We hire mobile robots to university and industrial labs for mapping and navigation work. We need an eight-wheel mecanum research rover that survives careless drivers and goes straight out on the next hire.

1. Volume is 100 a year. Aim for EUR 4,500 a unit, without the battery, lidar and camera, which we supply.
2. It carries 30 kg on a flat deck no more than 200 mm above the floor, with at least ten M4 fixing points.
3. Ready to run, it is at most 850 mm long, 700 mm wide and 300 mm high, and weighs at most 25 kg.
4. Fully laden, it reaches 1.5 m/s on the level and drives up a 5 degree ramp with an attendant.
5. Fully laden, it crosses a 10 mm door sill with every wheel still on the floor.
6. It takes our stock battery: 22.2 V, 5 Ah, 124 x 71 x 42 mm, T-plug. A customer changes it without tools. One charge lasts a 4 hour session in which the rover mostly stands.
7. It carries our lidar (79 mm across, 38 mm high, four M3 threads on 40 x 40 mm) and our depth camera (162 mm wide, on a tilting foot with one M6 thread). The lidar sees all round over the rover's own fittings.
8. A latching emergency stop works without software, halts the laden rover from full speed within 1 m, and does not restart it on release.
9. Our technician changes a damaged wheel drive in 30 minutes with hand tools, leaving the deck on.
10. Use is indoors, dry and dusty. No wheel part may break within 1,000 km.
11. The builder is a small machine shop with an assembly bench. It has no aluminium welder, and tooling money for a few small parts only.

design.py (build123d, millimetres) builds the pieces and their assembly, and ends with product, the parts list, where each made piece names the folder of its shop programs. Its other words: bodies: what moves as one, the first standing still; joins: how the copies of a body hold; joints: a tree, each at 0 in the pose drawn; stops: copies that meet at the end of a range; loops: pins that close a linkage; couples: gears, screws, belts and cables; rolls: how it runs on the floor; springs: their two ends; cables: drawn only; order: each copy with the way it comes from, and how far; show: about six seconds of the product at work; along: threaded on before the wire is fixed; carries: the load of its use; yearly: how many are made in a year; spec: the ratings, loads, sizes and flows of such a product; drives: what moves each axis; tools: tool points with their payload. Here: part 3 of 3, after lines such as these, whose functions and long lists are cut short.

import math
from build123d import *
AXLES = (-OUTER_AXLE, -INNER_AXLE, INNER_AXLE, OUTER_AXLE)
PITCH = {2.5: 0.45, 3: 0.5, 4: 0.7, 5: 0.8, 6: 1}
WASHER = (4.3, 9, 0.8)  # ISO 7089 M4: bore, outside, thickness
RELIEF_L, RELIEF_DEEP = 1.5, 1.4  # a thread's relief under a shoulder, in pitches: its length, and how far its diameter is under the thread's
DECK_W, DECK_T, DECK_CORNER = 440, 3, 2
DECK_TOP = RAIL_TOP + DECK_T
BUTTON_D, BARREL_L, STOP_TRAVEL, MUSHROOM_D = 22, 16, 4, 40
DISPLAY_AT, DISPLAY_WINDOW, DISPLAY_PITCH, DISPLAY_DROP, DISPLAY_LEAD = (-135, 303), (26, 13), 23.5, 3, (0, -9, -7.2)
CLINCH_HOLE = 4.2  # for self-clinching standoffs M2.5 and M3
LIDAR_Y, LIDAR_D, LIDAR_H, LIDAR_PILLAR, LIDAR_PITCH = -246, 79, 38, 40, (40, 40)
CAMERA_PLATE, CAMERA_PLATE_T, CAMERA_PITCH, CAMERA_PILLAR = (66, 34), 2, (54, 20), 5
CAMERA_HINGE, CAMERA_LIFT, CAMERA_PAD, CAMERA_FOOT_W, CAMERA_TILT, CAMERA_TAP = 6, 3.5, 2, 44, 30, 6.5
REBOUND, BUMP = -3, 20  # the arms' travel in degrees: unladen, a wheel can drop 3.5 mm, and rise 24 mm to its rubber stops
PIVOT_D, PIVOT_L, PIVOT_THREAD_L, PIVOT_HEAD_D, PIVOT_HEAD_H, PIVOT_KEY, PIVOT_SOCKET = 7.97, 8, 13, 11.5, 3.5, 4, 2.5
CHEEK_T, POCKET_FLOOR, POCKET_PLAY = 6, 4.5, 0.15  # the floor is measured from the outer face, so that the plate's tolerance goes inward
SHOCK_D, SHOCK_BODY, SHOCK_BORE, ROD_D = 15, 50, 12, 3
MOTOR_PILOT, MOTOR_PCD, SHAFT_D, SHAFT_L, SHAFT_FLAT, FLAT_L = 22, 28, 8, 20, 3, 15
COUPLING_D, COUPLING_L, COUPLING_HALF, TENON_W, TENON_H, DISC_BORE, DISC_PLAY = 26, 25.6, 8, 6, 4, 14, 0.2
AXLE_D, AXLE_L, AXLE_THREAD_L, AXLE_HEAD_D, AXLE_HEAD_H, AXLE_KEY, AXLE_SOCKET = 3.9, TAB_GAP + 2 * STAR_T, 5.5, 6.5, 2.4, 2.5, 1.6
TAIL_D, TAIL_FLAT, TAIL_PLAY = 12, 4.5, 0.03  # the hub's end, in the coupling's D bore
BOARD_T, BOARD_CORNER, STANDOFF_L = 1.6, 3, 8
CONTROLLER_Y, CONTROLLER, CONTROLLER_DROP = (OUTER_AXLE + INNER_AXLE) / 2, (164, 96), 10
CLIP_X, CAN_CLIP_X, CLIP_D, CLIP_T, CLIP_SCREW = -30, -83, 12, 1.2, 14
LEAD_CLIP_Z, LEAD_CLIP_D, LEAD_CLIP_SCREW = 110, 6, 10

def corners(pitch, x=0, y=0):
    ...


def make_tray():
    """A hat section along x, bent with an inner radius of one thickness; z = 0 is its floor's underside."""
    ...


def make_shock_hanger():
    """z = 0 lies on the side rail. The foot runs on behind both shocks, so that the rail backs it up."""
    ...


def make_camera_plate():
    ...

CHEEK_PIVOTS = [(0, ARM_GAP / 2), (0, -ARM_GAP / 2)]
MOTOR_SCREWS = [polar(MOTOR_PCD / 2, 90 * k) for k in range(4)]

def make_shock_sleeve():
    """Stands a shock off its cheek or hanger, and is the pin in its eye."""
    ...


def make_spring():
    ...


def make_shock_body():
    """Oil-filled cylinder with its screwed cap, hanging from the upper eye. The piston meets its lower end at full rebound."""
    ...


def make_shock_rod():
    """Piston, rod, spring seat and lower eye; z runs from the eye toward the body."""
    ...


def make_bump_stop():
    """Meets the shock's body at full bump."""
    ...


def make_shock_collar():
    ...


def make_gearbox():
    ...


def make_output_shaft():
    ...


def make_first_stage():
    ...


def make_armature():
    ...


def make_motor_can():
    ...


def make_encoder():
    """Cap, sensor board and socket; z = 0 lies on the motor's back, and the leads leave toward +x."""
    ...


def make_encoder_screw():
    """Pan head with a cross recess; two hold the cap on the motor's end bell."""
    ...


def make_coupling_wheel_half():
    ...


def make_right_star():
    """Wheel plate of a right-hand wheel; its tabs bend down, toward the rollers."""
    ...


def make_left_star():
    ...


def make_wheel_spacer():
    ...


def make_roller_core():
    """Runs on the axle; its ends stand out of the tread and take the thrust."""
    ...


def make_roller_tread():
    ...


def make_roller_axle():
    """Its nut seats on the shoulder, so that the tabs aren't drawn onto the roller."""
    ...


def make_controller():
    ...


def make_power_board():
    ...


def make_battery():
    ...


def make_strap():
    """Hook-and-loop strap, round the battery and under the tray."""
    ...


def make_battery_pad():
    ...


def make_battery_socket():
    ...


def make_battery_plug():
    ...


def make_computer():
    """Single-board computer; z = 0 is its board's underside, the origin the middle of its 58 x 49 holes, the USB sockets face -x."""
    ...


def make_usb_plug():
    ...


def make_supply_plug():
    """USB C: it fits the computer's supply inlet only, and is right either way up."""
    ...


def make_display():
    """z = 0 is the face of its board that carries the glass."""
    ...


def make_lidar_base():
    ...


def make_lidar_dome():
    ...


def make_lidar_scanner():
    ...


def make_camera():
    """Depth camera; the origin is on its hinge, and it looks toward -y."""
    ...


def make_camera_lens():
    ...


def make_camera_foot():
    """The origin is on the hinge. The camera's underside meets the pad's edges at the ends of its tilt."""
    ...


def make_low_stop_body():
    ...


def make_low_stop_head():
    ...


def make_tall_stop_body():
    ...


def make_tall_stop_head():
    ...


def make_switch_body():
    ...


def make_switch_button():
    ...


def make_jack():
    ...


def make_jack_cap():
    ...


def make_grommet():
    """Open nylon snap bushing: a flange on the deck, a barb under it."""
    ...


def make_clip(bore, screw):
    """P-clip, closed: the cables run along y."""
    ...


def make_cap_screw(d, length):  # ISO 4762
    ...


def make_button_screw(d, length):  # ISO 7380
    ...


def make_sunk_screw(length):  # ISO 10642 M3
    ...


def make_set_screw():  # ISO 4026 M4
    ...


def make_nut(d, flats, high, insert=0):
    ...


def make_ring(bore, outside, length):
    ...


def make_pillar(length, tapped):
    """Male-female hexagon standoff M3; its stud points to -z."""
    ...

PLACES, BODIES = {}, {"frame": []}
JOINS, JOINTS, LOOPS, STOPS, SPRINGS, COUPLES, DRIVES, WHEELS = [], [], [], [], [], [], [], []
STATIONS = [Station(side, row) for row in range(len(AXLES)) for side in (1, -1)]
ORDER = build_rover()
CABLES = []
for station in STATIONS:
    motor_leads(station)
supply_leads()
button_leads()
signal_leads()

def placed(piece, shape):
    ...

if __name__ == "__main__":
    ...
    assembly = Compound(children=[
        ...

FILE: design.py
        *placed("Coupling wheel half", make_coupling_wheel_half()),  # Coupling wheel half
        *placed("Set screw", make_set_screw()),  # Set screw
        *placed("Gearbox", make_gearbox()),  # Gearbox
        *placed("Output shaft", make_output_shaft()),  # Output shaft
        *placed("First stage", make_first_stage()),  # First stage
        *placed("Armature", make_armature()),  # Armature
        *placed("Motor can", make_motor_can()),  # Motor can
        *placed("Encoder", make_encoder()),  # Encoder
        *placed("Encoder screw", make_encoder_screw()),  # Encoder screw
        *placed("Shock hanger", make_shock_hanger()),  # Shock hanger
        *placed("Shock body", make_shock_body()),  # Shock body
        *placed("Shock rod", make_shock_rod()),  # Shock rod
        *placed("Bump stop", make_bump_stop()),  # Bump stop
        *placed("Shock collar", make_shock_collar()),  # Shock collar
        *placed("Spring", make_spring()),  # Spring
        *placed("Shock sleeve", make_shock_sleeve()),  # Shock sleeve
        *placed("Washer M4", make_ring(*WASHER)),  # Washer M4
        *placed("Upper shock screw", make_cap_screw(4, 25)),  # Upper shock screw
        *placed("Lower shock screw", make_cap_screw(4, 25)),  # Lower shock screw
        *placed("Right star", make_right_star()),  # Right star
        *placed("Left star", make_left_star()),  # Left star
        *placed("Wheel spacer", make_wheel_spacer()),  # Wheel spacer
        *placed("Roller core", make_roller_core()),  # Roller core
        *placed("Roller tread", make_roller_tread()),  # Roller tread
        *placed("Roller axle", make_roller_axle()),  # Roller axle
        *placed("Lock nut M3", make_nut(3, 5.5, 2.4, 1.6)),  # Lock nut M3
        *placed("Wheel screw", make_cap_screw(4, 60)),  # Wheel screw
        *placed("Tray", make_tray()),  # Tray
        *placed("Standoff M3", make_ring(3, CLINCH_HOLE, STANDOFF_L)),  # Standoff M3
        *placed("Standoff M2.5", make_ring(2.5, CLINCH_HOLE, STANDOFF_L)),  # Standoff M2.5
        *placed("Board screw M3", make_button_screw(3, 6)),  # Board screw M3
        *placed("Board screw M2.5", make_button_screw(2.5, 6)),  # Board screw M2.5
        *placed("Power board", make_power_board()),  # Power board
        *placed("Computer", make_computer()),  # Computer
        *placed("USB plug", make_usb_plug()),  # USB plug
        *placed("Supply plug", make_supply_plug()),  # Supply plug
        *placed("Controller", make_controller()),  # Controller
        *placed("Board spacer", make_ring(3.2, 10, CONTROLLER_DROP)),  # Board spacer
        *placed("Controller screw", make_button_screw(3, 16)),  # Controller screw
        *placed("Cable clip", make_clip(CLIP_D, CLIP_SCREW)),  # Cable clip
        *placed("Lead clip", make_clip(LEAD_CLIP_D, LEAD_CLIP_SCREW)),  # Lead clip
        *placed("Clip screw", make_button_screw(4, 8)),  # Clip screw
        *placed("Battery", make_battery()),  # Battery
        *placed("Battery pad", make_battery_pad()),  # Battery pad
        *placed("Strap", make_strap()),  # Strap
        *placed("Battery socket", make_battery_socket()),  # Battery socket
        *placed("Battery plug", make_battery_plug()),  # Battery plug

        *placed("Display", make_display()),  # Display
        *placed("Display standoff", make_ring(2.5, CLINCH_HOLE, DECK_T + DISPLAY_DROP)),  # Display standoff
        *placed("Low stop body", make_low_stop_body()),  # Low stop body
        *placed("Low stop head", make_low_stop_head()),  # Low stop head
        *placed("Tall stop body", make_tall_stop_body()),  # Tall stop body
        *placed("Tall stop head", make_tall_stop_head()),  # Tall stop head
        *placed("Switch body", make_switch_body()),  # Switch body
        *placed("Switch button", make_switch_button()),  # Switch button
        *placed("Button nut", make_nut(BUTTON_D, 25, 4)),  # Button nut
        *placed("Charging socket", make_jack()),  # Charging socket
        *placed("Socket nut", make_nut(8, 13, 4)),  # Socket nut
        *placed("Socket cap", make_jack_cap()),  # Socket cap
        *placed("Grommet", make_grommet()),  # Grommet
        *placed("Lidar base", make_lidar_base()),  # Lidar base
        *placed("Lidar dome", make_lidar_dome()),  # Lidar dome
        *placed("Lidar scanner", make_lidar_scanner()),  # Lidar scanner
        *placed("Lidar pillar", make_pillar(LIDAR_PILLAR, 6)),  # Lidar pillar
        *placed("Pillar screw", make_sunk_screw(8)),  # Pillar screw
        *placed("Camera plate", make_camera_plate()),  # Camera plate
        *placed("Camera pillar", make_pillar(CAMERA_PILLAR, 3.5)),  # Camera pillar
        *placed("Camera plate screw", make_button_screw(3, 5)),  # Camera plate screw
        *placed("Nut M3", make_nut(3, 5.5, 2.4)),  # Nut M3
        *placed("Camera foot", make_camera_foot()),  # Camera foot
        *placed("Camera", make_camera()),  # Camera
        *placed("Camera lens", make_camera_lens()),  # Camera lens
        *placed("Camera screw", make_button_screw(6, 8)),  # Camera screw
    ])


def thread(d, start, end, male=False, pitch=None):
    return {"male": male, "d": d, "pitch": pitch or PITCH[d], "from": list(start), "to": list(end)}


def made(piece, material, finish, **more):
    return {piece: {"folder": piece.lower().replace(" ", "_"), "material": material, "finish": finish, **more}}


def unit(name, material, finish, grams, *threads, **more):
    return {"bought": name, "material": material, "finish": finish, "grams": grams, **({"threads": list(threads)} if threads else {}), **more}


def hammer_nut(d):
    return unit(f"hammer nut for profile 20, slot 6, M{d}, steel", "mild steel", "zinc steel", 1, thread(d, (0, 0, 1.3), (0, 0, -3.1)))


def pillar(length, tapped, grams):
    return unit(f"male-female hexagon standoff M3 x {length} + 6, 5.5 across flats, brass", "brass", "brass", grams,
                thread(3, (0, 0, -0.75), (0, 0, -6), True), thread(3, (0, 0, length), (0, 0, length - tapped)))


def set_screw_thread(bore):
    return thread(4, (-COUPLING_D / 2, 0, COUPLING_HALF / 2), (-bore / 2, 0, COUPLING_HALF / 2))


def row_lifted(row):
    return {f"lower arm {station.tag}": BUMP * (station.row == row) for station in STATIONS}


EXTRUDED, SHEET, BAR, FREE_CUTTING = "aluminium 6063-T6", "aluminium 5052-H32", "aluminium 6061-T6", "free-cutting steel 11SMnPb30"
GEARMOTOR = "planetary gear motor 36 mm, 24 V, 60 W, gearbox 1:27, 260 rpm, 0.98 N m, 2.9 A, encoder 500 lines"
COUPLING = "Oldham coupling 26 x 25.6, D bores 8 and 12, 6 N m rated, 12 N m peak, for 1 mm and 2 degrees out of line"
SHOCK = "oil shock absorber, 99 mm between eyes, 28 mm stroke to its rubber stop, threaded M15 x 1"
BEARING = "double-row angular contact ball bearing 3903-2RS, 17 x 30 x 10"
SCANNER = "time-of-flight lidar, 360 degrees, 12 Hz, 25 m, 5 V 2 W, with brushless motor"
DEPTH_CAMERA = "depth camera, 0.6 to 8 m, USB, 5 V 2.5 W, on a foot with torque hinge"
LOW_STOP = "emergency stop button 22 mm, 40 mm head, metal collar, twist release, 1 NC, 10 A"
TALL_STOP = "emergency stop button 22 mm, 40 mm head, twist release, 1 NC, 10 A"
SWITCH = "panel push button 22 mm, latching, flush, 5 A"
BARREL = thread(BUTTON_D, (0, 0, 0), (0, 0, -BARREL_L), True, 1)

product = {
    "name": "Eight-wheel mecanum research rover",
    "yearly": 100,
    "pieces": {
        **made("Side rail", EXTRUDED, "aluminium"),
        **made("Cross rail", EXTRUDED, "aluminium"),
        **made("Post", EXTRUDED, "aluminium"),
        **made("Deck", SHEET, "aluminium"),
        **made("Tray", SHEET, "aluminium"),
        **made("Shock hanger", BAR, "aluminium"),
        **made("Camera plate", SHEET, "black paint"),
        **made("Link", BAR, "aluminium"),
        **made("Arm plate", BAR, "aluminium"),
        **made("Cheek", BAR, "aluminium", threads=[thread(5, (x, y, 0), (x, y, -CHEEK_T)) for x, y in CHEEK_PIVOTS]),
        **made("Mirrored cheek", BAR, "aluminium", threads=[thread(5, (x, y, 0), (x, y, -CHEEK_T)) for x, y in CHEEK_PIVOTS]),
        **made("Motor plate", BAR, "aluminium"),
        **made("Bearing plate", BAR, "aluminium"),
        **made("Hub", BAR, "aluminium"),
        **made("Pivot screw", "bolt steel 23MnB4", "blackened steel", threads=[thread(5, (0, 0, -PIVOT_L - RELIEF_L * PITCH[5]), (0, 0, -PIVOT_L - PIVOT_THREAD_L), True)]),
        **made("Pivot spacer", FREE_CUTTING, "zinc steel"),
        **made("Shock sleeve", FREE_CUTTING, "zinc steel"),
        **made("Spring", "stainless steel 304", "stainless steel"),
        **made("Right star", SHEET, "aluminium"),
        **made("Left star", SHEET, "aluminium"),
        **made("Wheel spacer", "PA6", "white plastic"),
        **made("Roller core", "PA6", "black plastic"),
        **made("Roller tread", "TPE", "black rubber"),
        **made("Roller axle", "bolt steel 23MnB4", "zinc steel", threads=[thread(3, (0, 0, -AXLE_L - RELIEF_L * PITCH[3]), (0, 0, -AXLE_L - AXLE_THREAD_L), True)]),
        **made("Controller", "FR4", "green"),
        **made("Power board", "FR4", "green"),
        **{piece: {"bought": size, "finish": "stainless steel"} for piece, size in {
            "Frame screw": "ISO7380 M5x8", "Long frame screw": "ISO7380 M5x10", "Deck screw": "ISO4762 M4x8", "Arm screw": "ISO7380 M3x12", "Cheek screw": "ISO7380 M3x10",
            "Motor screw": "ISO10642 M3x12", "Set screw": "ISO4026 M4x5", "Upper shock screw": "ISO4762 M4x25", "Lower shock screw": "ISO4762 M4x25",
            "Wheel screw": "ISO4762 M4x60", "Board screw M3": "ISO7380 M3x6", "Board screw M2.5": "ISO7380 M2.5x6", "Controller screw": "ISO7380 M3x16",
            "Clip screw": "ISO7380 M4x8", "Pillar screw": "ISO10642 M3x8", "Camera plate screw": "ISO7380 M3x5", "Camera screw": "ISO7380 M6x8",
            "Lock nut M3": "ISO10511 M3", "Nut M3": "ISO4032 M3", "Pivot nut": "ISO4035 M5", "Socket nut": "ISO4035 M8x1",
            "Dowel": "ISO2338 5x20", "Washer M4": "ISO7089 M4", "Standoff M3": "STANDOFF M3x8", "Standoff M2.5": "STANDOFF M2.5x8", "Display standoff": "STANDOFF M2.5x6"}.items()},
        "Bearing outer ring": unit(BEARING, "bearing steel 100Cr6", "steel", 16),
        "Bearing inner ring": unit(BEARING, "bearing steel 100Cr6", "steel", 9),
        "Slot nut": unit("slot nut with spring ball for profile 20, slot 6, M4, steel", "mild steel", "zinc steel", 3, thread(4, (0, 0, 1.3), (0, 0, -3.1))),
        "Battery pad": {"bought": "FOOT 20x8", "finish": "black rubber"},
        "Charging socket": {"bought": "JACK 5.5x2.1"},
        **{f"Hammer nut M{d}": hammer_nut(d) for d in (3, 4, 5)},
        "Gusset": unit("corner bracket 2028 for profile 20, slot 6, die-cast", "aluminium A380", "aluminium", 11),
        "Corner bracket": unit("corner bracket 20 x 40 x 40 with four holes for profile 20, slot 6, die-cast", "aluminium A380", "aluminium", 21),
        "Bush": unit("flanged plain bush 8 x 10 x 5.5, flange 15, plastic", "filled pa6 with solid lubricant", "dark grey plastic", 0.37),
        "Circlip": unit("shaft circlip DIN 471 17 x 1, groove 16.2 x 1.1", "spring steel", "blackened spring steel", 0.8, flexible=True),
        "Bore circlip": unit("bore circlip DIN 472 30 x 1.2, groove 31.4 x 1.3", "spring steel", "blackened spring steel", 2, flexible=True),
        "Board spacer": unit("round spacer M3 x 10, bore 3.2, outside 10, nylon", "pa6", "white plastic", 0.8),
        "Gearbox": unit(GEARMOTOR, "steel", "steel", 125, *[thread(3, (x, y, 0), (x, y, -7)) for x, y in MOTOR_SCREWS]),
        "Output shaft": unit(GEARMOTOR, "steel C45", "steel", 35),
        "First stage": unit(GEARMOTOR, "steel C45", "steel", 25),
        "Armature": unit(GEARMOTOR, "steel and copper", "copper", 130),
        "Motor can": unit(GEARMOTOR, "steel and ferrite", "black paint", 200),
        "Encoder": unit(GEARMOTOR, "ABS", "black plastic", 18),
        "Encoder screw": unit(GEARMOTOR, "steel", "zinc steel", 0.5),
        "Coupling motor half": unit(COUPLING, "aluminium", "aluminium", 12, set_screw_thread(SHAFT_D)),
        "Coupling disc": unit(COUPLING, "acetal (POM)", "black plastic", 4),
        "Coupling wheel half": unit(COUPLING, "aluminium", "aluminium", 10, set_screw_thread(TAIL_D)),
        "Shock body": unit(SHOCK, "aluminium", "aluminium", 13, thread(SHOCK_D, (0, 0, -8), (0, 0, -34), True, 1)),
        "Shock rod": unit(SHOCK, "steel and aluminium", "aluminium", 9),
        "Bump stop": unit(SHOCK, "rubber", "black rubber", 0.5),
        "Shock collar": unit("spring collar M15 x 1 for shock absorber", "aluminium", "aluminium", 1.4, thread(SHOCK_D, (0, 0, 0), (0, 0, 4), pitch=1)),
        "Battery": unit("lithium battery pack 22.2 V 5 Ah, 124 x 71 x 42, with protection board and thermistor", "lithium cells", "black plastic", 660),
        "Strap": unit("hook-and-loop battery strap 20 x 300", "fabric", "#c8320f fabric", 6, flexible=True),
        "Battery socket": unit("T-plug connector, male, 50 A", "pa6", "red plastic", 2),
        "Battery plug": unit("T-plug connector, female, 50 A", "pa6", "red plastic", 3),
        "Computer": unit("single-board computer 85 x 56 with heat sink, 5 V 15 W", "FR4", "green plastic", 70),
        "USB plug": unit("USB A plug, moulded on its lead", "PVC", "black plastic", 4),
        "Supply plug": unit("USB C plug, 5 V 5 A, moulded on its lead", "PVC", "black plastic", 3),
        "Display": unit("OLED display module 0.96 inch, I2C, 3.3 V", "glass and FR4", "black plastic", 4),
        "Cable clip": unit("nylon P-clip 12 mm, 10 wide, M4, black", "pa6", "black plastic", 1, flexible=True),
        "Lead clip": unit("nylon P-clip 6 mm, 10 wide, M4, black", "pa6", "black plastic", 0.7, flexible=True),
        "Grommet": unit("open nylon snap bushing (cable grommet) for a 20 mm hole, 3 mm panel", "pa6", "black plastic", 1, flexible=True),
        "Socket cap": unit("dust cap for a DC socket 5.5 x 2.1", "rubber", "black rubber", 1),
        "Low stop body": unit(LOW_STOP, "zinc and pa6", "chrome", 45, BARREL),
        "Low stop head": unit(LOW_STOP, "pa6", "red plastic", 10),
        "Tall stop body": unit(TALL_STOP, "pa6", "black plastic", 30, BARREL),
        "Tall stop head": unit(TALL_STOP, "pa6", "red plastic", 14),
        "Switch body": unit(SWITCH, "stainless steel 304", "stainless steel", 29, BARREL),
        "Switch button": unit(SWITCH, "stainless steel 304", "stainless steel", 5),
        "Button nut": unit("panel nut M22 x 1", "nickel brass", "nickel", 5, thread(BUTTON_D, (0, 0, 0), (0, 0, 4), pitch=1)),
        "Lidar dome": unit(SCANNER, "PC", "black plastic", 28),
        "Lidar base": unit(SCANNER, "PC", "black plastic", 100, *[thread(3, (x, y, 0), (x, y, 7)) for x, y in corners(LIDAR_PITCH)]),
        "Lidar scanner": unit(SCANNER, "PC", "dark grey plastic", 70),
        "Lidar pillar": pillar(LIDAR_PILLAR, 6, 8.9),
        "Camera pillar": pillar(CAMERA_PILLAR, 3.5, 1.2),
        "Camera": unit(DEPTH_CAMERA, "ABS", "#26272b plastic", 260),
        "Camera lens": unit(DEPTH_CAMERA, "glass", "grey plastic", 1),
        "Camera foot": unit(DEPTH_CAMERA, "zinc", "black plastic", 35, thread(6, (0, 0, -CAMERA_HINGE), (0, 0, CAMERA_TAP - CAMERA_HINGE))),
    },
    "bodies": BODIES,
    "joins": JOINS,
    "joints": JOINTS,
    "loops": LOOPS,
    "stops": STOPS,
    "springs": SPRINGS,
    "couples": COUPLES,
    "drives": DRIVES,
    "rolls": {"along": [0, -1, 0], "wheels": WHEELS},  # it also runs sideways and turns on the spot
    "tools": [{"on": "Deck-1", "at": [0, 0, DECK_TOP], "payload_kg": 30}],
    "carries": [{"on": ["Deck-1"], "newtons": 295}],
    # Battery rail, 22.2 V, 25 A rated, 41 A at most: battery, 4 mm2 leads, T-plug (50 A), to two 20 A fuses and a 3 A fuse on the power board.
    # Motor rails, front and rear, 22.2 V, each 12 A rated, 20 A at most: a 20 A blade in a 30 A holder and a 30 A main relay on the power board, 2.5 mm2 leads, XT60 plugs (30 A).
    #   On its controller a shunt and a comparator switch the bridges off above 20 A from the supply. That is one wheel at its peak, or 5 A in all four at full speed.
    # Switched rail, 22.2 V, 1.5 A: 3 A fuse and the power switch (VH plug); by a three-core link with XH plugs to each controller. The charging socket (Micro-Fit plug) lies behind the same fuse.
    # Computer rail, 5 V, 4 A: the converter on the power board, 5 A fuse, Mini-Fit plug, to the computer's USB C inlet. Lidar (0.4 A) and camera (0.5 A) draw theirs by USB.
    # Logic rail, 3.3 V, 0.3 A: a converter on each controller, fed by the switched rail, for its processor, its four encoders and the display. It stays on through a stop.
    # Motors: each has a full bridge (32 A, its own limit set to 18.6 A = 6.3 N m, which it bears for 0.2 s), a 7.5 A fuse against shorts and a 20 A relay on the nearer controller,
    #   and two 1 mm2 wires with an XT30 plug (15 A, 30 A for a minute). A bridge that overheats or is shorted reports it to the processor.
    # Stall limit: the processor holds each motor's mean current over 5 s to its rated 2.9 A, and gives up a wheel that is told to turn but has stood for 2 s. One that holds the rover on a ramp isn't given up.
    # Encoders: each has a timer input on the same controller, by a four-core cable and a PH plug.
    # Stop buttons: both contacts lie in series (XH plug) and feed the coils of all ten relays. Either cuts both motor rails, parts each motor from its bridge and shorts it
    #   (18.6 A at most, from 230 rpm); so do the power switch and a flat battery. On the level the laden rover then stops from full speed in 0.5 m.
    #   A stop also clears a latch on each controller. Released, it only charges the motor rails through 100 ohms: the relays close on a fresh command to both latches.
    #   Each controller reads the stop loop, the switched rail and its motor rail, and so reports a stop, or a welded main contact, to the computer and the display.
    #   It is for level floors: it may be parked or left alone on 1 degree at most, where the pull of 9 N stays under the 10 N of its rolling drag.
    #   Ramps to 5 degrees are driven with an attendant, and the live drives hold it there (0.45 N m a wheel, or 0.63 where only four hold); by their inertial sensors the controllers refuse steeper ones.
    # Data: lidar and camera by USB to the computer; computer by USB serial lead to the front controller; that by CAN to the rear one; that by I2C to the display.
    "cables": CABLES,
    "order": ORDER,
    "show": [
        {"move": {"roll": 400, "lidar scan": 540, "camera tilt": 15}, "seconds": 2},
        *[{"move": {"roll": 550 + 150 * row, "lidar scan": 810 + 270 * row, **row_lifted(row)}, "seconds": 1} for row in range(len(AXLES))],
    ],
    "spec": {"size": [623, 766, 255], "grams": 21820, "volts": 22.2, "run_hours": 4, "loads": [{"joint": "wheel L1", "newton_metres": 6.3}]},
}
